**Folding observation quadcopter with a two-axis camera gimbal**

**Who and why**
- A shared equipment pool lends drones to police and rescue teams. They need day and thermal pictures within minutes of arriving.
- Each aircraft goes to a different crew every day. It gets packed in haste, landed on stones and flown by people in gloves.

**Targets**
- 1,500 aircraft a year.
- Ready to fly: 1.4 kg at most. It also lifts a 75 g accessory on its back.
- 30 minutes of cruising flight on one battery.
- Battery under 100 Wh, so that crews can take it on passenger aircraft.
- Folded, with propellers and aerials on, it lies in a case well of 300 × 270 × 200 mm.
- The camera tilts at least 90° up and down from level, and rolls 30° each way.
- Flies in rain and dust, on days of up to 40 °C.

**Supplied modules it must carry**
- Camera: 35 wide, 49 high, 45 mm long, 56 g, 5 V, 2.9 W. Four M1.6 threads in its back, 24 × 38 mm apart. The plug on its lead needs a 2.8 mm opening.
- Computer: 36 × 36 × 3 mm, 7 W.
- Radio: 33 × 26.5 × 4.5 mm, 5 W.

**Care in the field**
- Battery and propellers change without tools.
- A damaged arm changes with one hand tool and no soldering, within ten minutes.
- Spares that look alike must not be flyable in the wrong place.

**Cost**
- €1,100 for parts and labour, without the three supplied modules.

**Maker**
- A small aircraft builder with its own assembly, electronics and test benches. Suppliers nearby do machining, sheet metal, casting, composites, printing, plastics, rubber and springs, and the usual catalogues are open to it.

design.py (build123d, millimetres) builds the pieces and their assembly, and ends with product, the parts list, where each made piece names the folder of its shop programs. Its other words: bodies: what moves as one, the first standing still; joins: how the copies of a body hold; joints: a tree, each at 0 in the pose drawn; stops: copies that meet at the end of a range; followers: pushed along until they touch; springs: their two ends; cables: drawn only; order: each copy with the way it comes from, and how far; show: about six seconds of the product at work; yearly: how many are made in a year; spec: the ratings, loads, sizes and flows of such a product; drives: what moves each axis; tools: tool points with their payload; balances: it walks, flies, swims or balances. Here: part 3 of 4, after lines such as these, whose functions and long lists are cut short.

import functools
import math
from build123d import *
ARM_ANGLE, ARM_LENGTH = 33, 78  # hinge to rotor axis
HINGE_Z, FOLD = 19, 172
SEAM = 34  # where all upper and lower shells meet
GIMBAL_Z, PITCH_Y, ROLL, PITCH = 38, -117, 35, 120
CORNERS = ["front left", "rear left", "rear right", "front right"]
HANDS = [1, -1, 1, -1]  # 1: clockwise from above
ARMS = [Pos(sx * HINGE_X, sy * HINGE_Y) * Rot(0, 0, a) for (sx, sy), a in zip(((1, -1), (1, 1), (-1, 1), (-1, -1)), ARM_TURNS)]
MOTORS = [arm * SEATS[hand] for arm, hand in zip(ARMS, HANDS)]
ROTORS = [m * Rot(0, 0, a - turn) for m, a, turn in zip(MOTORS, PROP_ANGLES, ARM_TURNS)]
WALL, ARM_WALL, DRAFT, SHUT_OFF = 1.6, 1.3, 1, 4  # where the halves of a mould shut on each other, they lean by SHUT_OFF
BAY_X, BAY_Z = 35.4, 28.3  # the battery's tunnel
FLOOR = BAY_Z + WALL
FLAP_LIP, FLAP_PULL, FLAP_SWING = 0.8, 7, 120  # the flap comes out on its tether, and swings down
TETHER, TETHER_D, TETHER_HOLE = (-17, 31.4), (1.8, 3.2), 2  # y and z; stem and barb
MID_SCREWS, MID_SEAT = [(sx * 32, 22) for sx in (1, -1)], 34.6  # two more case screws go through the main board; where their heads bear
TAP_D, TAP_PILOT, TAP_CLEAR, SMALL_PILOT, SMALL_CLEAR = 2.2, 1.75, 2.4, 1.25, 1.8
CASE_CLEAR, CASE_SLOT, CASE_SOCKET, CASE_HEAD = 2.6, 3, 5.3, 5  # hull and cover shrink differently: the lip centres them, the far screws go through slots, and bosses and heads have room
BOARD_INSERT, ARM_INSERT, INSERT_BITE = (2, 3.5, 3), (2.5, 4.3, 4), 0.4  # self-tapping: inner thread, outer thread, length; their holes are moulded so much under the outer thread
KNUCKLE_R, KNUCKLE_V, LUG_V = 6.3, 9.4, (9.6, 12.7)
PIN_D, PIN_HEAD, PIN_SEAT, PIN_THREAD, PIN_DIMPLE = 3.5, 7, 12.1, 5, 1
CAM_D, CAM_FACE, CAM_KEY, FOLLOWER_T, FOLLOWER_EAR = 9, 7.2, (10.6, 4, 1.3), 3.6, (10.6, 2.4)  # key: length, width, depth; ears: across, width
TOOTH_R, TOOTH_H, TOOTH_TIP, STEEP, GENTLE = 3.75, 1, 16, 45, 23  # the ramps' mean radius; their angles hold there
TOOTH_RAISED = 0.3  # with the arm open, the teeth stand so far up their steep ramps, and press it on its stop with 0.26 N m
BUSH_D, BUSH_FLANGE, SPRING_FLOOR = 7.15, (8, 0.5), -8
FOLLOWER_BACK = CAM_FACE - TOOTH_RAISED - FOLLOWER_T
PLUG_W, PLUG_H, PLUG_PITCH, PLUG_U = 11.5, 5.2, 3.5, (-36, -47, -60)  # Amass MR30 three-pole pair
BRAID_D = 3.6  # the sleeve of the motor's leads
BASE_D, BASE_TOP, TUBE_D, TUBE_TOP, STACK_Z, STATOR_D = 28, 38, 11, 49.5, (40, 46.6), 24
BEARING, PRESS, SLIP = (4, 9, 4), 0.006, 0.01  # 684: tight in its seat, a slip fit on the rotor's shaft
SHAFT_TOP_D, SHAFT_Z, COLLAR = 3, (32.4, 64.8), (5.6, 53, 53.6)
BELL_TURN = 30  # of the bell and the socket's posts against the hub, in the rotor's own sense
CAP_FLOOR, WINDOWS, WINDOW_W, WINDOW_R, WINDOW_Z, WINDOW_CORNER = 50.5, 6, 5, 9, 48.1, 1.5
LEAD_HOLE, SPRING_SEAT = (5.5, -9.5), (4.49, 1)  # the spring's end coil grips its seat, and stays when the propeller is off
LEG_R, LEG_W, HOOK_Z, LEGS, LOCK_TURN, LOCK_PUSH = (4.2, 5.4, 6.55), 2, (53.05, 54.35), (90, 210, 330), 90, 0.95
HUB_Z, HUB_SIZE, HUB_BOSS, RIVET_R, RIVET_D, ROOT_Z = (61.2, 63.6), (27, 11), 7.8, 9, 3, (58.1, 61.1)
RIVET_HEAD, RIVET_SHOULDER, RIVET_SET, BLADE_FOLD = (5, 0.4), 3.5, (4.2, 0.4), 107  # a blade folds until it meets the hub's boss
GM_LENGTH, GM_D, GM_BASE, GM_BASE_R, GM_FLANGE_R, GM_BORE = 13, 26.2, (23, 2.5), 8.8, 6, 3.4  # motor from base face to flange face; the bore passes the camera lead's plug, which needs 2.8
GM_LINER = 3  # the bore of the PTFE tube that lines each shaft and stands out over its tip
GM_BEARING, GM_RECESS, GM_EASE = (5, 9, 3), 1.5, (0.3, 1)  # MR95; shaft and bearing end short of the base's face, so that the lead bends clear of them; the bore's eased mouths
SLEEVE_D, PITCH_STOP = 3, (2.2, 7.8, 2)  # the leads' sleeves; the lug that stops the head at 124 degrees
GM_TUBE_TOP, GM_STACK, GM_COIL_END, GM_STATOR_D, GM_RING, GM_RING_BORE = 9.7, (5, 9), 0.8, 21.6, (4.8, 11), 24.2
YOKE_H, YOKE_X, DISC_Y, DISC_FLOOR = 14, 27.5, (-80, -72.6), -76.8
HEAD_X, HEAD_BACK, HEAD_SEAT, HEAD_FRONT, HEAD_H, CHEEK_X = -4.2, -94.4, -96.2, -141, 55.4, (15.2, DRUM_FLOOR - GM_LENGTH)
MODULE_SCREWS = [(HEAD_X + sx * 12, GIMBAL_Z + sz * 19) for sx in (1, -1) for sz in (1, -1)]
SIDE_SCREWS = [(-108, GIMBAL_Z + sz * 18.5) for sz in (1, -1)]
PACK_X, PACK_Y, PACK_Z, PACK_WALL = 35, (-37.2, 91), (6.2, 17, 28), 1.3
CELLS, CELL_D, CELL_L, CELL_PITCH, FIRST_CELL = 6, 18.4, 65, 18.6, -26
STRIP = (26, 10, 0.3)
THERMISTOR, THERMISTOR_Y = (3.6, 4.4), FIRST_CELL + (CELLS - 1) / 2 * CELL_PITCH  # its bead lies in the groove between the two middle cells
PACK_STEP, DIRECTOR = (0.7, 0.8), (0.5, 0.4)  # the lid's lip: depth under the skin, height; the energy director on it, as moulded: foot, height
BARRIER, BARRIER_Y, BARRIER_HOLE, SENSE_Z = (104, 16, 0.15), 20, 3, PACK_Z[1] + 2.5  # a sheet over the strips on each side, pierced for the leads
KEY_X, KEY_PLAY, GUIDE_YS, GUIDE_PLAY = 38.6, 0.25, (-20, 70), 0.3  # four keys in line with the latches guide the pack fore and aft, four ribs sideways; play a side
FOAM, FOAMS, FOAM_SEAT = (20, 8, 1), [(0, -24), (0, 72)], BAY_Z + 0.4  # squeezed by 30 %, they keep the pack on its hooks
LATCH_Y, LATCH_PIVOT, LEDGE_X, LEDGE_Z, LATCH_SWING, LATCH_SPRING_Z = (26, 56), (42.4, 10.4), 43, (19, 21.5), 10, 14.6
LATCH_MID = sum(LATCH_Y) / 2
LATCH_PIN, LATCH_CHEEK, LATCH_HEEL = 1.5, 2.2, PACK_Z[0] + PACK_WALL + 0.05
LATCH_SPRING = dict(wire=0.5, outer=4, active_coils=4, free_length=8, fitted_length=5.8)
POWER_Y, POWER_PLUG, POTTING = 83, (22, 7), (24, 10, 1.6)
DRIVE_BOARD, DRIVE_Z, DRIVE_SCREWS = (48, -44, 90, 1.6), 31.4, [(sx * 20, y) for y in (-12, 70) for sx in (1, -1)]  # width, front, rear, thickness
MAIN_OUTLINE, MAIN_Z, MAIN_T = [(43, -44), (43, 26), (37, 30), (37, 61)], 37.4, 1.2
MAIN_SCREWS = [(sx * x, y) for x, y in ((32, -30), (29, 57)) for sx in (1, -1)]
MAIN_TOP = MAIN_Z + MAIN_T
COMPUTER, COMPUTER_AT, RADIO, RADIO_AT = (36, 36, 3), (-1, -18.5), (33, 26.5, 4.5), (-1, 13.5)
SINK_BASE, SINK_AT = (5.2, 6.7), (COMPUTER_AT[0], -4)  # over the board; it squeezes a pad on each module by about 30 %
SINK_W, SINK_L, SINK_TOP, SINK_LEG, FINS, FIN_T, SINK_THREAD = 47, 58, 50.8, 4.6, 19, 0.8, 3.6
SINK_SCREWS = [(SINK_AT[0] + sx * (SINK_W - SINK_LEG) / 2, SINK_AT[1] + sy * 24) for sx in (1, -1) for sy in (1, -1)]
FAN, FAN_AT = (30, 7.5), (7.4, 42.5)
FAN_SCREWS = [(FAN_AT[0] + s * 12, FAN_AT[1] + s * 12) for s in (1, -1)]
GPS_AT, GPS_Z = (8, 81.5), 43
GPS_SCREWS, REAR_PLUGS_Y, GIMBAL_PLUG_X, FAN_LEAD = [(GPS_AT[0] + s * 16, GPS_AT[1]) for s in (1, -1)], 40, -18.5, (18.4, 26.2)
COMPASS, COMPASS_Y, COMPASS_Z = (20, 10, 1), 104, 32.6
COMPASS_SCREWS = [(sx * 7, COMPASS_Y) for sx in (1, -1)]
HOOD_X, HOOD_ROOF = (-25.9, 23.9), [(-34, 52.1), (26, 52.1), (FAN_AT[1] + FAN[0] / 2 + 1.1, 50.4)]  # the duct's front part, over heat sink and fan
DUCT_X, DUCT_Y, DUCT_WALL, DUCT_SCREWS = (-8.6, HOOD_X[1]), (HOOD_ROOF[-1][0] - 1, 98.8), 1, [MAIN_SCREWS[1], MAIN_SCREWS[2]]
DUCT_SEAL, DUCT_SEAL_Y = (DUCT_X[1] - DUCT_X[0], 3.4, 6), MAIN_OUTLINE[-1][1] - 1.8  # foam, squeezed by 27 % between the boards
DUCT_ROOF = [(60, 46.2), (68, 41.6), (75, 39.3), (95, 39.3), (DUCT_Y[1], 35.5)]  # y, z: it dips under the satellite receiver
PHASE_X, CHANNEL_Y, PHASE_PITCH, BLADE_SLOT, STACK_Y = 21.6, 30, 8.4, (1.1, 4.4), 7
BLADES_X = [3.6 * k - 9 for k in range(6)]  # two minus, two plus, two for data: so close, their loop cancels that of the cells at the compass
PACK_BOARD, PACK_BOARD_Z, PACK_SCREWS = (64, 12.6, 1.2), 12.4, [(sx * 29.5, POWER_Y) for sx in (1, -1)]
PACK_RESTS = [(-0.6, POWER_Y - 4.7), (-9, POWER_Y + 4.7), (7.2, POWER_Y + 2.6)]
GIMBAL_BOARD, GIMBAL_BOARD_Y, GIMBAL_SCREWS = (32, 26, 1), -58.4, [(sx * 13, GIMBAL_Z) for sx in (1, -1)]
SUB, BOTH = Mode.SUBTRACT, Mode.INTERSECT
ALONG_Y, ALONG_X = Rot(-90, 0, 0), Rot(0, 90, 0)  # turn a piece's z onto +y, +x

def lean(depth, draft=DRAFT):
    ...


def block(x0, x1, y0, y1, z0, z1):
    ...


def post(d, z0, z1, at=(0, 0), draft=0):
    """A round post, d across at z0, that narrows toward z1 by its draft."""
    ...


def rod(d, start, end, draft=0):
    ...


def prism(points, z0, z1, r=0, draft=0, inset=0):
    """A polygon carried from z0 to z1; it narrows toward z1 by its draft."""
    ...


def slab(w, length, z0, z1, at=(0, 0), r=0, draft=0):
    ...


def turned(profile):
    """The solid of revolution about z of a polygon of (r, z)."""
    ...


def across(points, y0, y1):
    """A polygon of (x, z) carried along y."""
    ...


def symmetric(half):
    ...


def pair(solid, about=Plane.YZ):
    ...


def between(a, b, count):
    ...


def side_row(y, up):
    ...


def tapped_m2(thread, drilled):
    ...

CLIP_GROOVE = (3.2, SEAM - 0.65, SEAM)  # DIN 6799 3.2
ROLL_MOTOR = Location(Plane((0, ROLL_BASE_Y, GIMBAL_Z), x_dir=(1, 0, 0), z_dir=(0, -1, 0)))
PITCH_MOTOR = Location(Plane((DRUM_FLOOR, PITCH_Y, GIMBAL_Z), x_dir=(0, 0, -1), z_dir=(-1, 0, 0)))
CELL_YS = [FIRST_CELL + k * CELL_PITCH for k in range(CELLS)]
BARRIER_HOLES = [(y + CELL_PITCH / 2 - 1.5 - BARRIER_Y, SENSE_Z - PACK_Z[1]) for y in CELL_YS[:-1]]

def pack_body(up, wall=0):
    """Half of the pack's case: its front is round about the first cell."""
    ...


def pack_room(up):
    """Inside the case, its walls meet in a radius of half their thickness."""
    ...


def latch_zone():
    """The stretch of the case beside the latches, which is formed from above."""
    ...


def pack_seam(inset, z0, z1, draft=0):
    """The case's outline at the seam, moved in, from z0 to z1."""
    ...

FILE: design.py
def cradles(up):
    low, mid, top = PACK_Z
    ribs = [slab(1, CELLS * CELL_PITCH - 9.8, mid + up * 4, (top - 1 if up > 0 else low + 1), (x, sum(CELL_YS) / CELLS + 5), draft=-DRAFT) for x in (-22, 22)]
    return [s for rib in ribs for s in rib.cut(*[rod(CELL_D + 0.3, (-40, y, mid), (40, y, mid)) for y in CELL_YS]).solids()]


def latch_pin_holes():
    return pair(rod(LATCH_PIN, (LATCH_PIVOT[0], LATCH_Y[0] - 1, LATCH_PIVOT[1]), (LATCH_PIVOT[0], LATCH_Y[1] + 1, LATCH_PIVOT[1])))


def pack_keys(z0, z1):
    """The latches' cheeks go on upward as keys, over both halves of the case; their tops have a lead-in."""
    top, x0 = PACK_Z[2] - 1, PACK_X - PACK_WALL / 2 - 0.3
    keys = [slab(KEY_X - x0, LATCH_CHEEK, LATCH_HEEL - 0.05, top, ((KEY_X + x0) / 2, y), draft=0.6) for y in (LATCH_Y[0] + LATCH_CHEEK / 2, LATCH_Y[1] - LATCH_CHEEK / 2)]
    lead_in = slab(2 * KEY_X + 20, LATCH_Y[1] - LATCH_Y[0] + 20, top - 21.6, top + 1, (0, LATCH_MID), draft=27)
    return [s for key in keys for s in pair(key & lead_in & block(0, 60, 0, 80, z0, z1))]


BUTTON_AT, BUTTON_D = (18, 22), 5


def pack_tub_moulding():
    low, mid, _ = PACK_Z
    with BuildPart() as p:
        add(pack_body(-1))
        # a wing on each side carries the latch between two cheeks
        add(slab(2 * 44.4, LATCH_Y[1] - LATCH_Y[0], low + PACK_WALL, low, (0, LATCH_MID)))
        for y in (LATCH_Y[0] + LATCH_CHEEK / 2, LATCH_Y[1] - LATCH_CHEEK / 2):
            add(slab(2 * 44.4, LATCH_CHEEK, low + PACK_WALL, 13.6, (0, y), draft=0.6))
        add(pack_keys(low, mid))
        add(slab(2 * PACK_X + 0.2, 40, mid, low + 1, (0, LATCH_MID), draft=-0.6) & latch_zone())
        wings = p.faces().filter_by(Plane.XY).filter_by_position(Axis.Z, low + PACK_WALL - 0.01, low + PACK_WALL + 0.01)
        fillet([e for wing in wings for e in wing.edges() if abs(e.center().X) < LEDGE_X], PACK_WALL / 2)
        for s in (1, -1):  # the spring's seat
            add(pair(slab(2.6, 1, mid - 0.4, low + 1, (PACK_X + 0.5, LATCH_MID + s * 2.7), draft=-0.6)))
        with BuildSketch(Plane.XY.offset(low)):  # the row of teeth along the front edge
            with Locations((0, PACK_Y[0] + 7)):
                with GridLocations(4.8, 0, 13, 1):
                    Rectangle(3.2, 3.2, rotation=45)
        extrude(amount=2)
        add([pack_room(-1), pack_seam(PACK_STEP[0] - 0.1, mid - PACK_STEP[1], mid + 1)], mode=SUB)
        add(cradles(-1))
        add([post(3.8, PACK_BOARD_Z, low + 1, at, -DRAFT) for at in PACK_SCREWS])
        add([post(2.4, PACK_BOARD_Z, low + 1, at, -DRAFT) for at in PACK_RESTS])  # they take the push on the socket
        add([post(SMALL_PILOT, PACK_BOARD_Z + 1, PACK_BOARD_Z - 4.6, at) for at in PACK_SCREWS], mode=SUB)
    return p.part


def make_pack_tub():
    with BuildPart() as p:
        add(pack_tub_moulding())
        add(latch_pin_holes(), mode=SUB)
    return p.part


def button_hole():
    x, z = BUTTON_AT
    return rod(BUTTON_D + 0.1, (x, PACK_Y[1] - PACK_WALL - 0.3, z), (x, PACK_Y[1] + 30, z))


def make_pack_lid():
    _, mid, top = PACK_Z
    with BuildPart() as p:
        add([pack_body(1), *pack_keys(mid, top), pack_seam(PACK_STEP[0], mid, mid - PACK_STEP[1])])
        add(pack_room(1), mode=SUB)
        add(cradles(1))
        add(slab(POWER_PLUG[0] + 0.3, POWER_PLUG[1] + 0.3, top - 3, top + 1, (0, POWER_Y), 0.6), mode=SUB)
        add(button_hole(), mode=SUB)
    return p.part


def pack_lid_moulding():
    """The lid before it is welded, with its energy director all round the lip."""
    (foot, high), z, middle = DIRECTOR, PACK_Z[1] - PACK_STEP[1], (PACK_STEP[0] + PACK_WALL) / 2
    with BuildPart() as p:
        add(make_pack_lid())
        add(pack_seam(middle - foot / 2, z, z - high, 30).cut(pack_seam(middle + foot / 2, z, z - high, -30)))
    return p.part


def make_latch():
    (px, pz), (y0, y1), top = LATCH_PIVOT, (LATCH_Y[0] + 2.5, LATCH_Y[1] - 2.5), LEDGE_Z[1]
    back = PACK_X + 0.2 + LATCH_SPRING["fitted_length"]
    with BuildPart() as p:
        # the heel of the plate stops the latch on the wing when the pack is out
        add(across([(LEDGE_X - 0.1, 8.3), (43.7, LATCH_HEEL), (44.6, LATCH_HEEL), (45.2, LEDGE_Z[0] - 1), (LEDGE_X - 0.1, LEDGE_Z[0] - 1)], y0, y1))
        chamfer(p.edges().group_by(Axis.Z)[0].filter_by(Axis.X), 0.4)  # clear of the wing's inside corners
        add([block(44.4, 45.6, y0 + 3, y1 - 3, z, z + 1) for z in (12, 14, 16)])  # grip ribs
        add(across([(back, 12.4), (LEDGE_X + 0.05, 12.4), (LEDGE_X + 0.05, top), (LEDGE_X + 1.4, top), (LEDGE_X + 1.4, top + 0.6), (back + 0.4, top + 5), (back, top + 5)], LATCH_MID - 7.5, LATCH_MID + 7.5))
        for y, way in ((y0, 1), (y1, -1)):
            add([rod(4, (px, y, pz), (px, y + way * 2.8, pz)), block(px, 44, y, y + way * 2.8, pz - 2, pz + 2)])
        add(rod(2.7, (back + 0.5, LATCH_MID, LATCH_SPRING_Z), (PACK_X + 1.1, LATCH_MID, LATCH_SPRING_Z), DRAFT))  # guides the spring, and stops the finger
        add(rod(LATCH_PIN + 0.15, (px, y0 - 1, pz), (px, y1 + 1, pz)), mode=SUB)
    return p.part


def make_cell():
    with BuildPart() as p:  # in its sleeve, which holds an insulating ring round the plus button
        add(turned([(0, 0), (8.9, 0), (CELL_D / 2, 0.4), (CELL_D / 2, 63.5), (8.8, 64.2), (3.8, 64.2), (3.8, 63.8), (3.3, 63.8), (3.3, CELL_L), (0, CELL_L)]))
    return p.part


def make_cell_barrier():
    with BuildPart() as p:
        with BuildSketch():
            RectangleRounded(*BARRIER[:2], 2)
            with Locations(*BARRIER_HOLES):
                Circle(BARRIER_HOLE / 2, mode=SUB)
        extrude(amount=BARRIER[2])
    return p.part


def make_foam_pad():
    with BuildPart() as p:
        with BuildSketch():
            RectangleRounded(*FOAM[:2], 1)
        extrude(amount=FOAM[2])
    return p.part


def make_cell_strip():
    with BuildPart() as p:
        with BuildSketch():
            RectangleRounded(*STRIP[:2], 1.5)
        extrude(amount=STRIP[2])
    return p.part


def make_cell_tab():
    with BuildPart() as p:
        with BuildSketch():
            RectangleRounded(STRIP[0] / 2, STRIP[1], 1.5)
        extrude(amount=STRIP[2])
    return p.part


def make_thermistor():
    d, length = THERMISTOR
    with BuildPart() as p:
        Cylinder(d / 2, length)
        fillet(p.edges(), d / 3)
    return p.part


def make_pack_socket():
    with BuildPart() as p:
        add(slab(*POWER_PLUG, PACK_BOARD_Z + PACK_BOARD[2], PACK_Z[2], (0, POWER_Y), 0.5))
        # a funnel leads each blade to its sprung contact
        add([s for x in BLADES_X for s in (slab(0.8, 4.8, PACK_Z[2], PACK_Z[2] - 7, (x, POWER_Y)), slab(2.4, 6, PACK_Z[2], PACK_Z[2] - 1.5, (x, POWER_Y), draft=22))], mode=SUB)
    return p.part


def make_power_plug():
    with BuildPart() as p:
        add(slab(*POWER_PLUG, BAY_Z, DRIVE_Z, (0, POWER_Y), 0.5))  # flush with the tunnel, so that the pack can pass its latches' catch
        add([slab(0.8, 4, BAY_Z, PACK_Z[2] - 6, (x, POWER_Y)) for x in BLADES_X])
        add([slab(0.8, 3.4, DRIVE_Z, DRIVE_Z + DRIVE_BOARD[3] + 0.8, (x, POWER_Y)) for x in BLADES_X])
    return p.part


def make_potting():
    top = DRIVE_Z + DRIVE_BOARD[3]
    with BuildPart() as p:  # it seals the plug's tails and pads from the cooling air
        add(slab(*POTTING[:2], top, top + POTTING[2], (0, POWER_Y), 2, 15))
        add([slab(0.8, 3.4, top, top + 0.8, (x, POWER_Y)) for x in BLADES_X], mode=SUB)
    return p.part


def make_button():
    with BuildPart() as p:
        add([post(BUTTON_D, 0, PACK_WALL + 0.6), slab(7, 7, -3.5, 0, r=0.5)])
    return p.part


# ---- Electronics ----
def board(shape, thickness, holes, d):
    with BuildPart() as p:
        add(prism(shape, 0, thickness, 1.5))
        add([post(d, -1, thickness + 1, at) for at in holes], mode=SUB)
    return p.part


def rectangle(w, y0, y1):
    return symmetric([(w / 2, y0), (w / 2, y1)])


DRIVE_SHAPE, MAIN_SHAPE = rectangle(*DRIVE_BOARD[:3]), symmetric(MAIN_OUTLINE)
PACK_SHAPE = rectangle(PACK_BOARD[0], POWER_Y - PACK_BOARD[1] / 2, POWER_Y + PACK_BOARD[1] / 2)
COMPASS_SHAPE = rectangle(COMPASS[0], COMPASS_Y - COMPASS[1] / 2, COMPASS_Y + COMPASS[1] / 2)
GIMBAL_SHAPE = rectangle(GIMBAL_BOARD[0], -GIMBAL_BOARD[1] / 2, GIMBAL_BOARD[1] / 2 - 1)
GIMBAL_BOARD_HOLES, GIMBAL_BOARD_BORE = [(x, 0) for x, _ in GIMBAL_SCREWS], GM_BORE + 0.6


def make_drive_board():
    with BuildPart() as p:
        add(board(DRIVE_SHAPE, DRIVE_BOARD[3], DRIVE_SCREWS, TAP_CLEAR))
        with BuildSketch():
            with Locations(*[(x, POWER_Y) for x in BLADES_X]):
                SlotOverall(*BLADE_SLOT[::-1], rotation=90)
        extrude(amount=DRIVE_BOARD[3], mode=SUB)
    return p.part


def make_main_board():
    with BuildPart() as p:
        add(board(MAIN_SHAPE, MAIN_T, MAIN_SCREWS + SINK_SCREWS + FAN_SCREWS, TAP_CLEAR))
        with Locations(*MID_SCREWS):
            Hole(CASE_CLEAR / 2)
    return p.part


def make_pack_board():
    return board(PACK_SHAPE, PACK_BOARD[2], PACK_SCREWS, SMALL_CLEAR)


def make_compass_board():
    return board(COMPASS_SHAPE, COMPASS[2], COMPASS_SCREWS, SMALL_CLEAR)


def make_gimbal_board():
    with BuildPart() as p:
        add(board(GIMBAL_SHAPE, GIMBAL_BOARD[2], GIMBAL_BOARD_HOLES, SMALL_CLEAR))
        Hole(GIMBAL_BOARD_BORE / 2)
    return p.part


def sink_profile():
    """The extrusion's section as (x, z), about its middle: two legs, a base and its fins."""
    half, (under, over), fin = SINK_W / 2, SINK_BASE, FIN_T / 2
    top, points = SINK_TOP - MAIN_TOP, [(-half, 0), (SINK_LEG - half, 0), (SINK_LEG - half, under), (half - SINK_LEG, under), (half - SINK_LEG, 0), (half, 0)]
    for x in between(half - fin, fin - half, FINS):
        points += [(x + fin, over), (x + fin, top), (x - fin, top), (x - fin, over)]
    return points[:6] + points[7:-1]


def make_heat_sink():
    with BuildPart() as p:
        add(across(sink_profile(), -SINK_L / 2, SINK_L / 2))
        add([Pos(x - SINK_AT[0], y - SINK_AT[1]) * tapped_m2(SINK_THREAD, SINK_THREAD + 1.4) for x, y in SINK_SCREWS], mode=SUB)
    return p.part


def make_computer():
    with BuildPart() as p:
        add([slab(*COMPUTER[:2], 0, 1), slab(COMPUTER[0] - 2, COMPUTER[1] - 2, 1, COMPUTER[2], r=1)])
    return p.part


def make_thermal_pad():
    with BuildPart() as p:
        add(slab(30, 30, COMPUTER[2], SINK_BASE[0], (0, 1)))
    return p.part


def make_radio_pad():
    with BuildPart() as p:
        add(slab(30, 20, RADIO[2], SINK_BASE[0], (0, -2)))
    return p.part


def make_radio():
    with BuildPart() as p:
        add([slab(*RADIO[:2], 0, 1.2), slab(RADIO[0] - 2, RADIO[1] - 6, 1.2, RADIO[2], (0, -2), 1)])
    return p.part


def make_fan():
    size, high = FAN
    with BuildPart() as p:
        add(slab(size, size, 0, high, r=3))
        add([post(size - 4, 1, high - 1), post(size - 10, 2, high + 1), block(-13, 7, 0, size, 1, high - 1)], mode=SUB)
        add([post(TAP_PILOT, -1, high + 1, (x - FAN_AT[0], y - FAN_AT[1])) for x, y in FAN_SCREWS], mode=SUB)
        add(post(2, 0.5, 3))
    return p.part


def make_impeller():
    size, high = FAN
    with BuildPart() as p:
        add([post(11, 1.4, high - 1.4), post(size - 6, 1.4, 2)])
        with BuildSketch(Plane.XY.offset(2)):
            with PolarLocations(9.4, 17):
                Rectangle(5, 0.6, rotation=30)
        extrude(amount=high - 3.4)
        add(post(2.05, 0, 3.05), mode=SUB)
    return p.part

def duct_floor():
    """The duct stands on the main board, the drive board and the hull's floor in turn: (y, z) from front to rear."""
    main, drive, top = MAIN_OUTLINE[-1][1] + 0.2, DRIVE_BOARD[2] + 0.2, DRIVE_Z + DRIVE_BOARD[3] + 0.2
    return [(HOOD_ROOF[0][0] - 20, MAIN_TOP), (main, MAIN_TOP), (main + lean(MAIN_TOP - top, SHUT_OFF), top), (drive, top),
            (drive + lean(top - FLOOR, SHUT_OFF), FLOOR + 0.2), (DUCT_Y[1] + 20, FLOOR + 0.2)]


def duct_body(wall=0):
    """The hood, open at the front, and behind the fan's outlet the duct proper; their corners are rounded, inside by half the wall."""
    def part(xs, roof, front, back):
        plan = slab(xs[1] - xs[0] - 2 * wall + 0.2, back - wall - front + 0.1, 29, 55, (sum(xs) / 2, (back - wall + front + 0.1) / 2), draft=0.6)
        (y0, z0), (y1, z1) = roof[-2:]
        run_out = (y1 + 9, z1 + 9 * (z1 - z0) / (y1 - y0))
        body = Plane.YZ * prism([(front - 9, 20), (y1 + 9, 20), run_out, *roof[-2::-1], (front - 9, roof[0][1])], -40, 40, 3, inset=wall) & plan
        corners = body.edges().filter_by(lambda e: e.center().Y > front + 1 and e.center().Z > FLOOR and (abs((e % 0.5).X) < 0.9 or e.center().Y > back - wall - 0.5))
        return body.fillet(1.5 * DUCT_WALL - wall, corners)
    return part(HOOD_X, HOOD_ROOF[1:], HOOD_ROOF[0][0] - 2 - wall, HOOD_ROOF[-1][0]).fuse(part(DUCT_X, DUCT_ROOF, DUCT_Y[0] - 3, DUCT_Y[1]))


def before_duct():
    """All that lies before the hood's mouth, which leans back."""
    mouth = HOOD_ROOF[0][0]
    return Plane.YZ * prism([(mouth - 20, 20), (mouth - lean(MAIN_TOP - 20, SHUT_OFF), 20), (mouth + lean(60 - MAIN_TOP, SHUT_OFF), 60), (mouth - 20, 60)], -60, 60)


def under_duct():
    line = duct_floor()
    return Plane.YZ * prism([(line[0][0], 0), (line[-1][0], 0), *line[::-1]], -60, 60)


def duct_notches():
    """Over the potting of the battery's plug."""
    return [slab(4, POTTING[1] + 0.8, DRIVE_Z, DRIVE_Z + DRIVE_BOARD[3] + POTTING[2] + 0.2, (BLADES_X[0], POWER_Y), draft=SHUT_OFF)]


def make_duct():
    """Draws all the fan's air through the heat sink's fins, and leads it to the vents in the tail."""
    with BuildPart() as p:
        add(duct_body())
        add([duct_body(DUCT_WALL), under_duct(), before_duct(), *duct_notches()], mode=SUB)
        for (x, y), side in zip(DUCT_SCREWS, HOOD_X):
            out = math.copysign(1, x)
            add(block(side - 0.5 * out, x + 2.6 * out, y - 2.6, y + 2.6, MAIN_TOP, MAIN_TOP + DUCT_WALL))
            add(post(TAP_CLEAR, MAIN_Z, MAIN_TOP + 2, (x, y)), mode=SUB)
    return p.part


def make_duct_seal():
    with BuildPart() as p:
        with BuildSketch():
            RectangleRounded(*DUCT_SEAL[:2], 0.5)
        extrude(amount=DUCT_SEAL[2])
    return p.part


def make_gps():
    with BuildPart() as p:
        add([slab(37, 27, -1, 0, r=2), slab(25, 25, 0, 4, r=2), slab(16, 12, -3.4, -1)])
        add([post(SMALL_CLEAR, -2, 1, (x - GPS_AT[0], y - GPS_AT[1])) for x, y in GPS_SCREWS], mode=SUB)
    return p.part


# ---- Standard parts ----
def screw(d, length, head, high, point, crown):
    with BuildPart() as p:
        add(turned([(0, -length), (d * (0.1 if point > 0.5 else 0.38), -length), (d / 2, point - length), (d / 2, 0), (head / 2, 0), (head / 2, high * 0.45), (crown / 2, high), (0, high)]))
        with BuildSketch(Plane.XY.offset(high)):
            RegularPolygon(d * 0.36, 6)
        extrude(amount=-high * 0.55, mode=SUB)
    return p.part


def make_case_screw():
    return screw(TAP_D, 6.5, 4.2, 1.8, 1.76, 2.8)


def make_long_case_screw():
    return screw(TAP_D, 9.5, 4.2, 1.8, 1.76, 2.8)


def make_shell_screw():
    return screw(1.4, 5, 2.7, 1.16, 1.12, 1.9)


def make_small_screw():
    return screw(1.6, 5, 3, 1.3, 1.28, 2.1)


def make_gimbal_screw():
    return screw(1.6, 4, 3.2, 1.3, 0.2, 2)


def make_side_screw():
    return screw(1.6, 8, 3.2, 1.3, 0.2, 2)


def make_board_screw():
    return screw(2, 4, 4, 1.6, 0.24, 2.4)


def make_pin_screw():
    return screw(2, 4, PIN_HEAD, 1.1, 0.24, PIN_HEAD - 0.8)


def make_motor_screw():
    return screw(2.5, 8, 4.7, 1.4, 0.3, 2.4)


def make_arm_screw():
    return screw(2.5, 10, 4.7, 1.4, 0.3, 2.4)


def ring(bore, outside, z0, z1):
    with BuildPart() as p:
        add(post(outside, z0, z1))
        add(post(bore, z0, z1), mode=SUB)
    return p.part


def make_insert():
    return ring(*ARM_INSERT[:2], -ARM_INSERT[2], 0)


def make_board_insert():
    return ring(*BOARD_INSERT[:2], -BOARD_INSERT[2], 0)


def make_motor_sleeve():
    return ring(LEAD_HOLE[0] - 0.7, LEAD_HOLE[0] - 0.04, 0, BASE_TOP - SEAM)


def make_gimbal_sleeve():
    return ring(SLEEVE_D - 0.6, SLEEVE_D - 0.04, 0, GM_BASE[1])


def make_shaft_liner():
    return ring(GM_LINER, GM_BORE + 0.1, GM_RECESS - 0.2, GM_LENGTH - GM_EASE[1])


def make_board_sleeve():
    return ring(GM_BORE, GIMBAL_BOARD_BORE - 0.04, 0, GM_BASE[1])


def ball_track(bearing, play):
    """The section of a bearing's row of balls, where it runs in the inner ring."""
    r, middle = bearing[0] / 2, bearing[2] / 2
    return [(r + 0.85, middle + 0.6 + play), (r + 0.5 - play, middle + 0.25 + play), (r + 0.5 - play, middle - 0.25 - play), (r + 0.85, middle - 0.6 - play)]


def inner_ring(bearing):
    with BuildPart() as p:
        add(ring(bearing[0], bearing[0] + 1.6, 0, bearing[2]))
        add(turned(ball_track(bearing, 0.03)), mode=SUB)
    return p.part


def outer_ring(bearing):
    shield, r, w = bearing[0] / 2 + 0.85, bearing[1] / 2, bearing[2]
    with BuildPart() as p:
        add(turned([(shield, 0.3), (r - 0.6, 0.3), (r - 0.6, 0), (r, 0), (r, w), (r - 0.6, w), (r - 0.6, w - 0.3), (shield, w - 0.3), *ball_track(bearing, 0)]))
    return p.part


def make_inner_ring():
    return inner_ring(BEARING)


def make_outer_ring():
    return outer_ring(BEARING)


def make_gimbal_inner_ring():
    return inner_ring(GM_BEARING)


def make_gimbal_outer_ring():
    return outer_ring(GM_BEARING)


def make_shim():
    return ring(BEARING[0] + 0.05, 5.5, 0, CAP_FLOOR - TUBE_TOP)


def make_clip():
    with BuildPart() as p:
        add(ring(CLIP_GROOVE[0], 7, 0, 0.6))
        add(block(0, 5, -1.35, 1.35, -1, 1), mode=SUB)
    return p.part


def make_latch_pin():
    with BuildPart() as p:
        add(post(LATCH_PIN - 0.02, 0, LATCH_Y[1] - LATCH_Y[0]))
        with BuildSketch(Plane.XY.offset(LATCH_Y[1] - LATCH_Y[0])):  # the knurl
            with PolarLocations(LATCH_PIN / 2 - 0.05, 12):
                Circle(0.095)
        extrude(amount=-LATCH_CHEEK)
    return p.part


# ---- Places ----
HERE = Location()
SIDES = [HERE, Rot(0, 0, 180) * Pos(0, -2 * LATCH_MID)]  # the battery's left and right latch
HINGES = [arm * Pos(0, 0, HINGE_Z) * ALONG_Y for arm in ARMS]
GIMBAL_MOTORS = [ROLL_MOTOR, PITCH_MOTOR]
BEARING_SEATS = [m * Pos(0, 0, z) for m in MOTORS for z in (SEAM, TUBE_TOP - BEARING[2])]
GIMBAL_SEATS = [m * Pos(0, 0, z) for m in GIMBAL_MOTORS for z in (GM_RECESS, GM_TUBE_TOP - GM_BEARING[2])]
BELLS = [r * Rot(0, 0, hand * BELL_TURN) for r, hand in zip(ROTORS, HANDS)]
BLADES = [r * Rot(0, 0, a) for r in ROTORS for a in (0, 180)]
RIVETS = [b * Pos(RIVET_R, 0) for b in BLADES]
BACKWARD = Rot(90, 0, 0)  # turns a piece's z onto -y
STRIP_SIDES = [1 if k % 2 == 0 else -1 for k in range(CELLS - 1)]
TAB_SHIFT, OVER_STRIPS = 3, CELL_L / 2 + STRIP[2]
THERMISTOR_Z = PACK_Z[1] + math.sqrt(((CELL_D + THERMISTOR[0]) / 2 + 0.05) ** 2 - (CELL_PITCH / 2) ** 2)
CELL_SEATS = [Pos(-s * CELL_L / 2, y, PACK_Z[1]) * Rot(0, s * 90, 0) for s, y in zip([1, -1] * 3, CELL_YS)]
ON_CELLS = lambda side, y: Pos(side * CELL_L / 2, y, PACK_Z[1]) * Rot(0, side * 90, 0) * Rot(0, 0, 90)

GREY, DARK, BLACK = "#b4b5b6 plastic", "#3a3a3b plastic", "#1c1c1c plastic"
SHELL, FRAME = "PC-ABS", "PA6-GF30"


def own(folder, material, finish, **more):
    return {"folder": folder, "material": material, "finish": finish, **more}


def unit(name, finish, grams, material="ABS", **more):
    return {"bought": name, "finish": finish, "material": material, "grams": grams, **more}


def thread(male, d, pitch, start, end):
    return {"male": male, "d": d, "pitch": pitch, "from": list(start), "to": list(end)}


def insert(bore, outside, length, pitch, grams):
    ends = (0, 0, 0), (0, 0, -length)
    return unit(f"self-tapping insert for plastics M{bore} x {length}, {outside} outside", "brass", grams, "brass", threads=[thread(False, bore, pitch, *ends), thread(True, outside, -0.5, *ends)])


MOTOR = "frameless outrunner motor 2407, 12 slots 14 poles, N42SH magnets, 750 rpm/V, 25 V 15 A"
GIMBAL_MOTOR = "frameless gimbal motor 2204, 12 slots 14 poles, N42SH magnets, 5 V 1 A"
CAMERA, BLOWER = "thermal and day camera module 35 x 49 x 45 with inertial sensor, 5 V 2.9 W", "brushless fan motor with blower wheel 30 x 30 x 7.5, 13,000 rpm, 5 V 1 W"
GIMBAL_BEARING = "ball bearing MR95ZZ, 5 x 9 x 3"
PIECES = {
    "Hull": own("hull", FRAME, GREY), "Top cover": own("top_cover", SHELL, GREY),
    "Left light": own("light_left", "PC", "white plastic"), "Right light": own("light_right", "PC", "white plastic"),
    "Port flap": own("flap", "silicone", "black rubber"), "Foot": own("foot", "rubber EPDM", "black rubber"),
    "Root top": own("root_top", FRAME, GREY), "Root bottom": own("root_bottom", FRAME, GREY),
    "Arm top": own("arm_top", FRAME, GREY, set=True), "Arm bottom CW": own("arm_bottom_cw", FRAME, GREY), "Arm bottom CCW": own("arm_bottom_ccw", FRAME, GREY),
    "Coding pin": own("coding_pin", "aluminium 6061-T6", "aluminium"),
    "Hinge pin": own("hinge_pin", "stainless steel 303", "stainless steel"), "Hinge bush": own("hinge_bush", "stainless steel 303", "stainless steel"),
    "Detent cam": own("detent_cam", "stainless steel 420", "stainless steel"), "Detent follower": own("detent_follower", "stainless steel 420", "stainless steel"),
    "Detent spring": own("detent_spring", "spring steel", "steel"), "Propeller spring": own("prop_spring", "stainless steel 304", "stainless steel"),
    "Latch spring": own("latch_spring", "stainless steel 304", "stainless steel"),
    "Motor base": own("motor_base", "aluminium 6061-T6", "black anodised aluminium"),
    "Bell": own("bell", "aluminium 6061-T6", "#242424 paint"),
    "Motor shaft": own("motor_shaft", "stainless steel 303", "stainless steel"),
    "Socket CW": own("socket_cw", FRAME, BLACK), "Socket CCW": own("socket_ccw", FRAME, BLACK), "Hub CW": own("hub_cw", FRAME, DARK), "Hub CCW": own("hub_ccw", FRAME, DARK),
    "Blade CW": own("blade_cw", FRAME, DARK), "Blade CCW": own("blade_ccw", FRAME, DARK),
    "Black rivet": own("black_rivet", "stainless steel 304", "blackened steel", set=True), "Bright rivet": own("rivet", "stainless steel 304", "stainless steel", set=True),
    "Gimbal carrier": own("carrier", FRAME, GREY), "Damper": own("damper", "silicone", "black rubber"),
    "Roll housing": own("roll_housing", FRAME, GREY), "Yoke": own("yoke", FRAME, GREY), "Yoke cover": own("yoke_cover", FRAME, GREY),
    "Gimbal base": own("gimbal_base", "aluminium 6061-T6", "aluminium"), "Gimbal flange": own("gimbal_flange", "aluminium 7075-T6", "aluminium"),
    "Head back": own("head_back", FRAME, GREY), "Head shell": own("head_shell", SHELL, GREY), "Bezel": own("bezel", SHELL, "#454545 plastic"),
    "Battery tub": own("pack_tub", "PC-ABS V0", GREY), "Battery lid": own("pack_lid", "PC-ABS V0", GREY, set=True), "Latch": own("latch", "acetal (POM)", GREY),
    "Cell strip": own("cell_strip", "steel DC01", "nickel"), "Cell tab": own("cell_tab", "steel DC01", "nickel"),
    "Heat sink": own("heat_sink", "aluminium 6063-T6", "black anodised aluminium"), "Air duct": own("duct", SHELL, BLACK),
    "Inlet filter": own("inlet_filter", "foam", "black rubber"), "Duct seal": own("duct_seal", "foam", "black rubber"), "Foam pad": own("foam_pad", "foam", "black rubber"), "Cell barrier": own("cell_barrier", "PET", "white plastic"),
    "Drive board": own("drive_board", "FR4", "green plastic"), "Main board": own("main_board", "FR4", "green plastic"), "Pack board": own("pack_board", "FR4", "green plastic"),
    "Compass board": own("compass_board", "FR4", "green plastic"), "Gimbal board": own("gimbal_board", "FR4", "green plastic"),
    "Stator": unit(MOTOR, "steel", 11, "steel"), "Winding": unit(MOTOR, "copper", 11, "copper"), "Magnet ring": unit(MOTOR, "#242424 paint", 9.5, "steel"),
    "Gimbal stator": unit(GIMBAL_MOTOR, "steel", 5, "steel"), "Gimbal winding": unit(GIMBAL_MOTOR, "copper", 4, "copper"), "Gimbal magnet ring": unit(GIMBAL_MOTOR, "chrome", 6, "steel"),
    "Angle sensor": unit("Hall angle sensor ring for a 2204 motor, 3.3 V", "green plastic", 0.6, "FR4"),
    "Outer ring": {"bought": "BEARING 684"}, "Inner ring": {"bought": "BEARING 684"}, "Circlip": {"bought": "DIN6799 3.2"},
    "Gimbal outer ring": unit(GIMBAL_BEARING, "steel", 0.4, "steel"), "Gimbal inner ring": unit(GIMBAL_BEARING, "steel", 0.2, "steel"),
    "Shaft liner": unit("PTFE tube 3.5 x 3, 10.7 long", "white plastic", 0.04, "PTFE"),
    "Board sleeve": unit("silicone grommet sleeve 4 x 3.4 x 2.5", "black rubber", 0.01, "silicone"), "Shim": unit("shim washer 4 x 5.5 x 1", "brass", 0.1, "brass"),
    "Motor sleeve": unit("silicone grommet sleeve 5.5 x 4.8 x 4", "black rubber", 0.03, "silicone"), "Gimbal sleeve": unit("silicone grommet sleeve 3 x 2.4 x 2.5", "black rubber", 0.01, "silicone"),
    "Antenna": unit("flexible whip antenna 2.4 GHz, bulkhead mount", "#202020 plastic", 9, threads=[thread(True, 6.35, 0.706, (0, 0, 0), (0, 0, -6))]),
    "Antenna seal": {"bought": "ORING 8x1"},
    "Antenna nut": unit("SMA nut 1/4-36", "brass", 0.4, "brass", threads=[thread(False, 6.35, 0.706, (0, 0, 0), (0, 0, -2))]),
    "Camera module": unit(CAMERA, BLACK, 55.7, "aluminium", threads=[thread(False, 1.6, 0.35, (x, HEAD_SEAT, z), (x, HEAD_SEAT - 3.5, z)) for x, z in MODULE_SCREWS]
                          + [thread(False, 1.6, 0.35, (13.2, y, z), (8, y, z)) for y, z in SIDE_SCREWS]),
    "Thermal lens": unit(CAMERA, "chrome", 0.25, "glass"), "Day lens": unit(CAMERA, "#50555c plastic", 0.03, "glass"),
    "Computer module": unit("system on module, eight cores, 6 GB, 5 V 7 W", "steel", 12, "FR4"), "Thermal pad": unit("thermal gap pad 30 x 30 x 3, 5 W/mK", "#8fb4d8 plastic", 7, "silicone"),
    "Radio module": unit("encrypted data radio module 2.4 GHz with two antenna pads, 5 V 5 W", "steel", 9, "FR4"), "Radio pad": unit("thermal gap pad 30 x 20 x 1, 5 W/mK", "#8fb4d8 plastic", 1.7, "silicone"),
    "Satellite receiver": unit("GNSS receiver with 25 x 25 x 4 patch, 3.3 V", "#c9a58a plastic", 16, "FR4"),
    "Fan housing": unit(BLOWER, BLACK, 5), "Fan impeller": unit(BLOWER, BLACK, 3),
    "Arm plug": unit("MR30 plug, three poles, 15 A", "yellow plastic", 1.5, "PA6"), "Arm socket": unit("MR30 socket, three poles, 15 A", "yellow plastic", 1.5, "PA6"),
    "Power plug": unit("blade battery connector, male, six poles of 30 A", BLACK, 3, "PA6"), "Pack socket": unit("blade battery connector, female, six sprung poles of 30 A that float 0.6 sideways", BLACK, 5, "PA6"),
    "Thermistor": unit("NTC thermistor 103AT, 10 kohm, epoxy bead on insulated leads", BLACK, 0.2, "PA6"), "Potting": unit("neutral-cure silicone potting compound", "grey rubber", 0.4, "silicone"),
    "Power button": unit("sealed push button switch 7 x 7, 30 V 50 mA", BLACK, 0.5),
    "Cell": unit("lithium-ion cell 18650, 3.6 V 3.1 Ah, 30 A and 55 A for 15 s, in its PET sleeve with insulating ring", "green plastic", 47, "steel"),
    "Latch pin": unit("knurled pin 1.5 x 30, straight knurl at one end", "stainless steel", 0.4, "stainless steel"), "Insert": insert(*ARM_INSERT, 0.45, 0.3), "Board insert": insert(*BOARD_INSERT, 0.4, 0.2),
    "Case screw": {"bought": "TAPPING 2.2x6.5"}, "Long case screw": {"bought": "TAPPING 2.2x9.5"}, "Small screw": {"bought": "TAPPING 1.6x5"}, "Shell screw": {"bought": "TAPPING 1.4x5"},
    "Compass screw": {"bought": "TAPPING 1.6x5", "finish": "stainless steel", "material": "stainless steel 316"},  # A4, which is not magnetic
    # the machine screws come with a thread-locking patch
    "Gimbal screw": {"bought": "ISO7045 M1.6x4", "finish": "blackened steel"}, "Side screw": {"bought": "ISO7045 M1.6x8", "finish": "blackened steel"}, "Board screw": {"bought": "ISO7045 M2x4"},
    "Motor screw": {"bought": "ISO7380 M2.5x8", "finish": "blackened steel"}, "Arm screw": {"bought": "ISO7380 M2.5x10"},
    "Pin screw": unit("wafer head screw M2 x 4, head 7", "stainless steel", 0.4, "stainless steel", threads=[thread(True, 2, 0.4, (0, 0, 0), (0, 0, -4))]),
}


def copies(piece, *numbers):
    return [f"{piece}-{n}" for n in numbers]


def spot(place, *p):
    return [round(v, 3) for v in (place * Pos(*p)).position]


def way(place, *d):
    return [round(v, 5) for v in ((place * Pos(*d)).position - place.position).normalized()]


def put(names, direction=None, travel=40, **more):
    return {"put": names if isinstance(names, list) else [names], **({"from": list(direction), "travel": travel} if direction else {}), **more}


def cable(d, finish, body, place, *points):
    """Points are (x, y, z, dx, dy, dz) in the place's frame; a name among them changes the body."""
    through = []
    for p in points:
        if isinstance(p, str):
            body = p
        else:
            through.append([body, spot(place, *p[:3]), way(place, *p[3:])])
    return {"d": d, "finish": finish, "through": through}


def cores(d, finishes, beside, body, *points):
    """A ribbon of one core for each finish, side by side in the direction beside."""
    return [cable(d, finish, body, Pos(Vector(beside) * (k * d)), *points) for k, finish in enumerate(finishes)]


UP, DOWN, FORE, AFT, LEFT, RIGHT = (0, 0, 1), (0, 0, -1), (0, -1, 0), (0, 1, 0), (1, 0, 0), (-1, 0, 0)
bodies, joins, joints, stops, followers, springs, drives, order, cables = {"frame": ["Hull-1"]}, [], [], [], [], [], [], [], []


def motor_base_steps(base, outer_rings, inner_rings, stator, sensor, sleeve, axis):
    back = [-v for v in axis]
    joins.extend([[c, base, "press"] for c in outer_rings] + [[stator[0], base, "glue"]] + [[s, base, "glue"] for s in (*sensor, sleeve)])
    return [put(base), put(sleeve, back, 10), *[put(rings, d, 20) for *rings, d in zip(outer_rings, inner_rings, (back, axis))], *[put(s, axis, 20) for s in sensor], put(stator, axis, 20)]


# The four arms, each with its hinge, motor and propeller
for k, (corner, hand, arm, motor, rotor) in enumerate(zip(CORNERS, HANDS, ARMS, MOTORS, ROTORS)):
    n, turn, m = k + 1, "CW" if hand > 0 else "CCW", k // 2 + 1
    one = lambda piece: f"{piece}-{n}"
    bottom, socket, hub_name, two, posts = f"Arm bottom {turn}-{m}", f"Socket {turn}-{m}", f"Hub {turn}-{m}", (2 * n - 1, 2 * n), copies("Small screw", 3 * n - 2, 3 * n - 1, 3 * n)
    blades, rivets = copies(f"Blade {turn}", 2 * m - 1, 2 * m), copies("Black rivet" if hand > 0 else "Bright rivet", 2 * m - 1, 2 * m)
    limb, detent, spin, prop = f"{corner} arm", f"{corner} detent", f"{corner} rotor", f"{corner} hub"
    v, back_v, u, axis, below = way(arm, *AFT), way(arm, *FORE), way(arm, *LEFT), way(motor, *UP), way(motor, *DOWN)
    bodies[limb] = [one("Arm top"), bottom, one("Hinge pin"), one("Pin screw"), one("Hinge bush"), one("Detent cam"), one("Motor base"), one("Stator"), one("Winding"), one("Shell screw"), one("Motor sleeve"),
                    *copies("Motor screw", *two), *copies("Outer ring", *two)]
    bodies[detent] = [one("Detent follower")]
    bodies[spin] = [one("Magnet ring"), one("Bell"), one("Motor shaft"), one("Shim"), one("Circlip"), socket, one("Propeller spring"), *posts, *copies("Inner ring", *two)]
    bodies[prop] = [hub_name, *rivets]
    # A wrong-handed arm's coding pin meets a rail before its plug meets the socket, and its screw finds no insert
    joins += [[one("Propeller spring"), one("Motor shaft"), "press"], [one("Arm top"), bottom, "weld"], [one("Root top"), one("Root bottom"), "snap"],
              [one("Magnet ring"), one("Bell"), "glue"], [one("Motor shaft"), one("Bell"), "press"]]
    joints += [{"name": f"{corner} fold", "type": "hinge", "on": "frame", "moves": limb, "at": spot(arm, 0, 0, HINGE_Z), "axis": v, "range": [0, FOLD], "lifted": True,
                "holds_by": [one("Detent follower"), one("Detent cam")]},
               {"name": detent, "type": "slide", "on": "frame", "moves": detent, "at": spot(arm, 0, CAM_FACE, HINGE_Z), "axis": v, "range": [TOOTH_RAISED - TOOTH_H - 0.1, TOOTH_RAISED]},
               {"name": spin, "type": "hinge", "on": limb, "moves": spin, "at": spot(motor, 0, 0, STACK_Z[0]), "axis": below if hand > 0 else axis},
               {"name": f"{corner} lock", "type": "turn-slide", "on": spin, "moves": prop, "at": spot(motor, 0, 0, HUB_Z[0]), "axis": below,
                "range": {"slide": [0, LOCK_PUSH], "turn": sorted([0, hand * LOCK_TURN])}, "after": {f"{corner} lock.slide": LOCK_PUSH}, "holds_by": [hub_name, socket]}]
    for j, blade in enumerate(blades):
        name = f"{corner} blade {j + 1}"
        bodies[name] = [blade]
        joints.append({"name": name, "type": "hinge", "on": prop, "moves": name, "at": spot(RIVETS[2 * k + j], 0, 0, ROOT_Z[0]), "axis": below if j else axis,
                       "range": [-BLADE_FOLD, BLADE_FOLD], "holds_by": "load"})
        joins.append([rivets[j], hub_name, "stake"])
    stops += [{"joint": f"{corner} fold", "at": 0, "between": [one("Arm top"), one("Root top")]}, {"joint": f"{corner} fold", "at": FOLD, "between": [bottom, "Battery tub-1"]}]
    followers.append({"joint": detent, "between": [one("Detent follower"), one("Detent cam")], "toward": 1})
    springs += [{"copy": one("Detent spring"), "from": [limb, spot(arm, 0, SPRING_FLOOR, HINGE_Z)], "to": [detent, spot(arm, 0, FOLLOWER_BACK, HINGE_Z)]},
                {"copy": one("Propeller spring"), "from": [spin, spot(motor, 0, 0, COLLAR[2])], "to": [prop, spot(motor, 0, 0, HUB_Z[0])]}]
    # 750 rpm/V gives 0.0127 N m/A: 9 A rated, 15 A peak; 14,000 rpm
    drives.append({"joint": spin, "by": [one("Stator"), one("Magnet ring")], "rated": 0.11, "peak": 0.19, "speed": 14000 * 6, "brake": False})
    order += [{"group": f"{corner} bell", "steps": [put(one("Bell")), put(one("Motor shaft"), axis), put(socket, axis, 20), put(posts, below, 20), put(one("Magnet ring"), below, 30), put(one("Shim"), below, 25)]},
              {"group": f"{corner} motor", "steps": [*motor_base_steps(one("Motor base"), copies("Outer ring", *two), copies("Inner ring", *two), [one("Stator"), one("Winding")], [], one("Motor sleeve"), axis), put(f"@{corner} bell", axis),
                                                     put(one("Circlip"), way(rotor, *RIGHT), 20)]},
              {"group": f"{corner} outer arm", "steps": [put(bottom), put(f"@{corner} motor", axis), put(copies("Motor screw", *two), below, 20), put(one("Arm top"), axis), put(one("Shell screw"), DOWN, 20)]},
              {"group": f"{corner} root top", "steps": [put(one("Root top")), put(one("Insert"), DOWN, 20)]},
              # the motor's bare leads go through the open root, and are soldered to the plug before the root's top shuts it in
              {"group": limb, "steps": [put(one("Root bottom")), put(one("Detent follower"), v, 20), put(one("Detent cam"), v, 20), put(f"@{corner} outer arm", u), put(one("Hinge pin"), v),
                                        put(one("Detent spring"), back_v, 25), put(one("Hinge bush"), back_v, 20), put(one("Pin screw"), back_v, 20), put(one("Arm plug"), UP, 20), put(one("Coding pin"), UP, 20), put(f"@{corner} root top", UP, 20)]},
              {"group": f"{corner} propeller", "steps": [put(hub_name), put(blades[0], way(rotor, *LEFT), 20), put(blades[1], way(rotor, *RIGHT), 20), put(rivets, below, 20)]}]
    # the motor's three phases: from the plug round the knuckle in their braid, beside the slot and up through the motor's base
    loop = KNUCKLE_R + BRAID_D / 2 + 0.2
    cables.append(cable(BRAID_D, "black fabric", "frame", arm, (-loop, 0, 27.5, *DOWN), (-loop, 0, HINGE_Z, *DOWN), (0, 0, HINGE_Z - loop, *LEFT), limb, (loop, 0, HINGE_Z, *UP), (loop, 0, 27.5, *UP)))
    for j, (dv, r, z) in enumerate(((-0.76, loop - 0.44, 30.4), (0.76, loop - 0.44, 32), (0, loop + 0.88, 33.6))):
        pv, lead = PLUG_PITCH * (j - 1), LEAD_HOLE[1] + 1.5 * (j - 1)
        cables.append(cable(1.5, "black rubber", "frame", arm, (PLUG_U[0], pv, SEAM, *LEFT), (-22, pv * 0.6, SEAM, *LEFT), (-r - 8, dv, SEAM, *LEFT), (-r, dv, SEAM - 8, *DOWN), (-r, dv, HINGE_Z, *DOWN),
                            (0, dv, HINGE_Z - r, *LEFT), limb, (r, dv, HINGE_Z, *UP), (r, dv, 26.5, *UP), (r + 1, dv - 4.4, z - 0.6, 0.55, -0.8, 0.3), (19, -9.4, z, *LEFT), (54, -9.4, z, *LEFT),
                            (ARM_LENGTH - 5, lead, 29.4, *LEFT), (ARM_LENGTH, lead, 34.4, *UP), (ARM_LENGTH, lead, STACK_Z[0] - 1.5, *UP)))
        sx, sy = (math.copysign(1, c) for c in spot(arm, 0, 0, 0)[:2])
        pad_y, start = CHANNEL_Y + (1 - j) * PHASE_PITCH, spot(arm, PLUG_U[2], hand * pv, SEAM)
        cables.append(cable(1.5, "black rubber", "frame", HERE, (*start, *way(arm, *RIGHT)), (sx * (PHASE_X + 1.5 + 2 * j), sy * (pad_y + 4 + 2 * j), SEAM + 1.8, -sx * 0.5, -sy, 0),
                            (sx * PHASE_X, sy * pad_y, DRIVE_Z + DRIVE_BOARD[3], -sx * 0.3, -sy * 0.6, -1)))

# The gimbal
bodies["yoke"] = ["Yoke-1", "Yoke cover-1", "Gimbal flange-1", "Shaft liner-1", "Gimbal magnet ring-1", "Gimbal base-2", "Gimbal stator-2", "Gimbal winding-2", "Angle sensor-2", "Gimbal sleeve-2",
                  *copies("Gimbal inner ring", 1, 2), *copies("Gimbal outer ring", 3, 4), *copies("Gimbal screw", 4, 5, 6, 7, 8, 9)]
bodies["head"] = ["Head back-1", "Head shell-1", "Bezel-1", "Camera module-1", "Thermal lens-1", "Day lens-1", "Gimbal flange-2", "Shaft liner-2", "Gimbal magnet ring-2",
                  *copies("Gimbal inner ring", 3, 4), *copies("Gimbal screw", *range(10, 17)), *copies("Side screw", 1, 2)]
joints += [{"name": "gimbal roll", "type": "hinge", "on": "frame", "moves": "yoke", "at": [0, DISC_FLOOR, GIMBAL_Z], "axis": list(AFT), "range": [-ROLL, ROLL]},
           {"name": "gimbal pitch", "type": "hinge", "on": "yoke", "moves": "head", "at": [CHEEK_X[1], PITCH_Y, GIMBAL_Z], "axis": list(LEFT), "range": [-PITCH, PITCH]}]
joins += [["Yoke cover-1", "Yoke-1", "glue"], ["Bezel-1", "Head shell-1", "glue"], ["Board sleeve-1", "Gimbal board-1", "glue"]]  # the cover is on adhesive tape, and peels off
for n, (joint, place) in enumerate(zip(("gimbal roll", "gimbal pitch"), GIMBAL_MOTORS), 1):
    one, two, axis = (lambda piece: f"{piece}-{n}"), (2 * n - 1, 2 * n), way(place, *UP)
    joins += [[c, one("Gimbal flange"), "glue"] for c in (one("Gimbal magnet ring"), *copies("Gimbal inner ring", *two))] + [[one("Shaft liner"), one("Gimbal flange"), "press"]]
    drives.append({"joint": joint, "by": [one("Gimbal stator"), one("Gimbal magnet ring")], "rated": 0.018, "peak": 0.03, "speed": 180, "brake": False})
    order += [{"group": f"{joint} rotor", "steps": [put(one("Gimbal flange")), put(one("Shaft liner"), axis, 20), put(one("Gimbal magnet ring"), way(place, *DOWN), 20)]},
              {"group": f"{joint} motor", "steps": [*motor_base_steps(one("Gimbal base"), copies("Gimbal outer ring", *two), copies("Gimbal inner ring", *two), [one("Gimbal stator"), one("Gimbal winding")],
                                                                       [one("Angle sensor")], one("Gimbal sleeve"), axis), put(f"@{joint} rotor", axis, 20)]}]

order += [{"group": "head shell", "steps": [put("Head shell-1"), put("Bezel-1", FORE, 10)]},
          {"group": "head", "steps": [put("Head back-1"), put("@gimbal pitch motor", LEFT, 30), put(copies("Gimbal screw", 10, 11, 12), RIGHT, 50), put(["Camera module-1", "Thermal lens-1", "Day lens-1"], FORE, 60),
                                      put(copies("Gimbal screw", 13, 14, 15, 16), AFT, 10), put("@head shell", FORE, 60), put(copies("Side screw", 1, 2), LEFT, 15)]},
          {"group": "gimbal", "steps": [put("Yoke-1"), put("@gimbal roll motor", AFT, 30), put(copies("Gimbal screw", 7, 8, 9), FORE, 10), put("Roll housing-1", AFT, 30), put(copies("Gimbal screw", 1, 2, 3), AFT, 10),
                                        put("Gimbal board-1", AFT, 10), put("Board sleeve-1", AFT, 10), put(copies("Small screw", 15, 16), AFT, 10), put("@head", RIGHT, 70), put(copies("Gimbal screw", 4, 5, 6), LEFT, 10),
                                        put("Yoke cover-1", LEFT, 10), put("Gimbal carrier-1", DOWN, 50), put(copies("Case screw", 11, 12), AFT, 15)]}]

# The battery
CELL_NAMES = copies("Cell", *range(1, CELLS + 1))
bodies["battery"] = ["Battery tub-1", "Battery lid-1", "Pack board-1", "Pack socket-1", "Power button-1", *CELL_NAMES, *copies("Cell barrier", 1, 2), *copies("Cell strip", *range(1, CELLS)), *copies("Cell tab", 1, 2), "Thermistor-1",
                     *copies("Small screw", 17, 18), *copies("Latch pin", 1, 2), *copies("Latch spring", 1, 2)]
# The seams of pack and arms are drawn as welded; lid and upper arm shell are moulded with the stock that the weld melts
joins += [["Battery lid-1", "Battery tub-1", "weld"], ["Pack socket-1", "Pack board-1", "solder"], ["Power button-1", "Battery lid-1", "glue"], ["Cell tab-1", "Cell-1", "weld"], ["Cell tab-2", CELL_NAMES[-1], "weld"],
          *[["Thermistor-1", cell, "glue"] for cell in CELL_NAMES[2:4]],  # in heat-conducting silicone
          *[[f"Cell barrier-{n}", f"Cell strip-{n}", "glue"] for n in (1, 2)], *[[cell, "Battery tub-1", "glue"] for cell in CELL_NAMES],  # bedded in silicone, so that the strips carry no load
          *[[f"Cell strip-{k + 1}", cell, "weld"] for k in range(CELLS - 1) for cell in CELL_NAMES[k:k + 2]]]
joints.append({"name": "battery", "type": "slide", "on": "frame", "moves": "battery", "at": [0, LATCH_MID, PACK_Z[2]], "axis": list(DOWN), "range": [0, 30], "comes_out": True, "lifted": True,
               "after": {"left latch": LATCH_SWING, "right latch": LATCH_SWING}, "holds_by": ["Latch-1", "Hull-1"]})
latch_steps = []
for n, (name, side) in enumerate(zip(("left latch", "right latch"), SIDES), 1):
    bodies[name] = [f"Latch-{n}"]
    joins.append([f"Latch pin-{n}", "Battery tub-1", "press"])
    joints.append({"name": name, "type": "hinge", "on": "battery", "moves": name, "at": spot(side, LATCH_PIVOT[0], LATCH_MID, LATCH_PIVOT[1]), "axis": way(side, *FORE), "range": [0, LATCH_SWING]})
    springs.append({"copy": f"Latch spring-{n}", "from": ["battery", spot(side, PACK_X + 0.2, LATCH_MID, LATCH_SPRING_Z)],
                    "to": [name, spot(side, PACK_X + 0.2 + LATCH_SPRING["fitted_length"], LATCH_MID, LATCH_SPRING_Z)]})
    latch_steps += [put(f"Latch spring-{n}", way(side, *LEFT), 15), put(f"Latch-{n}", way(side, *LEFT), 15), put(f"Latch pin-{n}", way(side, *AFT))]
order += [{"group": "cells", "steps": [*[put(cell, UP if k else None, 20) for k, cell in enumerate(CELL_NAMES)], put(copies("Cell strip", 1, 3, 5), LEFT, 10),
                                       put([*copies("Cell strip", 2, 4), *copies("Cell tab", 1, 2)], RIGHT, 10), put("Cell barrier-1", LEFT, 10), put("Cell barrier-2", RIGHT, 10), put("Thermistor-1", UP, 10)]},
          {"group": "pack board", "steps": [put("Pack board-1"), put("Pack socket-1", UP, 10)]},
          {"group": "pack lid", "steps": [put("Battery lid-1"), put("Power button-1", FORE, 8)]},
          {"group": "battery", "steps": [put("Battery tub-1"), put("@cells", UP), put("@pack board", UP), put(copies("Small screw", 17, 18), UP, 20), put("@pack lid", UP), *latch_steps]}]

# The fuselage
bodies["flap"] = ["Port flap-1"]
joints.append({"name": "port flap", "type": "turn-slide", "on": "frame", "moves": "flap", "at": [side_row(TETHER[0], -1)[0], *TETHER], "axis": list(LEFT),
               "range": {"slide": [0, FLAP_PULL], "turn": [-FLAP_SWING, 0]}, "after": {"port flap.slide": FLAP_PULL},
               "holds_by": ["Port flap-1", "Top cover-1"]})
bodies["fan"] = ["Fan impeller-1"]
joints.append({"name": "fan", "type": "hinge", "on": "frame", "moves": "fan", "at": [*FAN_AT, MAIN_TOP + 2], "axis": list(UP)})
drives.append({"joint": "fan", "by": ["Fan housing-1", "Fan impeller-1"], "rated": 0.0003, "peak": 0.0005, "speed": 13000 * 6, "brake": False})
joins += [["Power plug-1", "Drive board-1", "solder"], ["Computer module-1", "Main board-1", "solder"], ["Radio module-1", "Main board-1", "solder"], ["Thermal pad-1", "Heat sink-1", "glue"],
          ["Radio pad-1", "Heat sink-1", "glue"], ["Duct seal-1", "Drive board-1", "glue"], ["Potting-1", "Drive board-1", "glue"], ["Inlet filter-1", "Hull-1", "glue"], *[[c, "Hull-1", "glue"] for c in copies("Foam pad", 1, 2)],
          ["Left light-1", "Hull-1", "glue"], ["Right light-1", "Hull-1", "glue"], *[[c, "Hull-1", "glue"] for c in copies("Foot", 1, 2, 3, 4)],
          *[[c, piece, "snap"] for c in copies("Damper", 1, 2, 3, 4) for piece in ("Hull-1", "Gimbal carrier-1")]]
order += [{"group": "drive board", "steps": [put("Drive board-1"), put("Power plug-1", DOWN, 15), put("Potting-1", in_place="poured"), put("Duct seal-1", UP, 10)]},
          {"group": "main board", "steps": [put("Main board-1"), put(["Computer module-1", "Radio module-1"], UP, 10), put(["Thermal pad-1", "Radio pad-1"], UP, 10), put("Heat sink-1", UP, 20), put(copies("Board screw", 5, 6, 7, 8), DOWN, 10),
                                            put(["Fan housing-1", "Fan impeller-1"], UP, 20), put(copies("Case screw", 13, 14), DOWN, 10)]},
          {"group": "cover", "steps": [put("Top cover-1"), put(copies("Board insert", 5, 6, 7, 8), UP, 20), put(copies("Antenna seal", 1, 2), UP, 10), put(copies("Antenna", 1, 2), UP, 20), put(copies("Antenna nut", 1, 2), DOWN, 25), put("Satellite receiver-1", DOWN, 25), put(copies("Small screw", 13, 14), DOWN, 20)]},
          put("Hull-1"), put(copies("Board insert", 1, 2, 3, 4), UP, 20), put(copies("Foot", 1, 2, 3, 4), DOWN, 10), put(copies("Foam pad", 1, 2), DOWN, 30), put(copies("Damper", 1, 2, 3, 4), DOWN, 20), put(copies("Arm socket", 1, 2, 3, 4), UP, 20),
          put("@drive board", UP), put(copies("Board screw", 1, 2, 3, 4), UP, 20), put("Compass board-1", UP, 20), put(copies("Compass screw", 1, 2), UP, 20),
          put(["Left light-1", "Right light-1"], UP), put("@main board", UP), put("Air duct-1", UP, 25), put(copies("Case screw", *range(7, 11)), UP, 20),
          # the gimbal's and the camera's leads are laid between the inlet's bars and plugged in; then those of the antennas and the satellite receiver, beside the hood, with the cover held 70 over the hull
          put("@gimbal", DOWN, 70), put("Inlet filter-1", UP, 30), put("@cover", UP), put([*copies("Case screw", *range(1, 7)), *copies("Long case screw", 1, 2)], DOWN, 45), put("Port flap-1", LEFT, 16),
          *[put(f"@{corner} arm", way(arm, *LEFT)) for corner, arm in zip(CORNERS, ARMS)], put(copies("Arm screw", 1, 2, 3, 4), DOWN, 30),
          put(copies("Propeller spring", 1, 2, 3, 4), UP, 20)]
for corner, hand, motor in zip(CORNERS, HANDS, MOTORS):  # each hub is held down by LOCK_PUSH while it is turned
    axis = way(motor, *UP)
    order.append({"put": [f"@{corner} propeller"], "turn": {"at": spot(motor, 0, 0, HUB_Z[0]), "axis": axis, "angle": -hand * LOCK_TURN}, "from": axis, "travel": 20})
order.append(put("@battery", DOWN))  # its latches swing in on their ramps as it goes
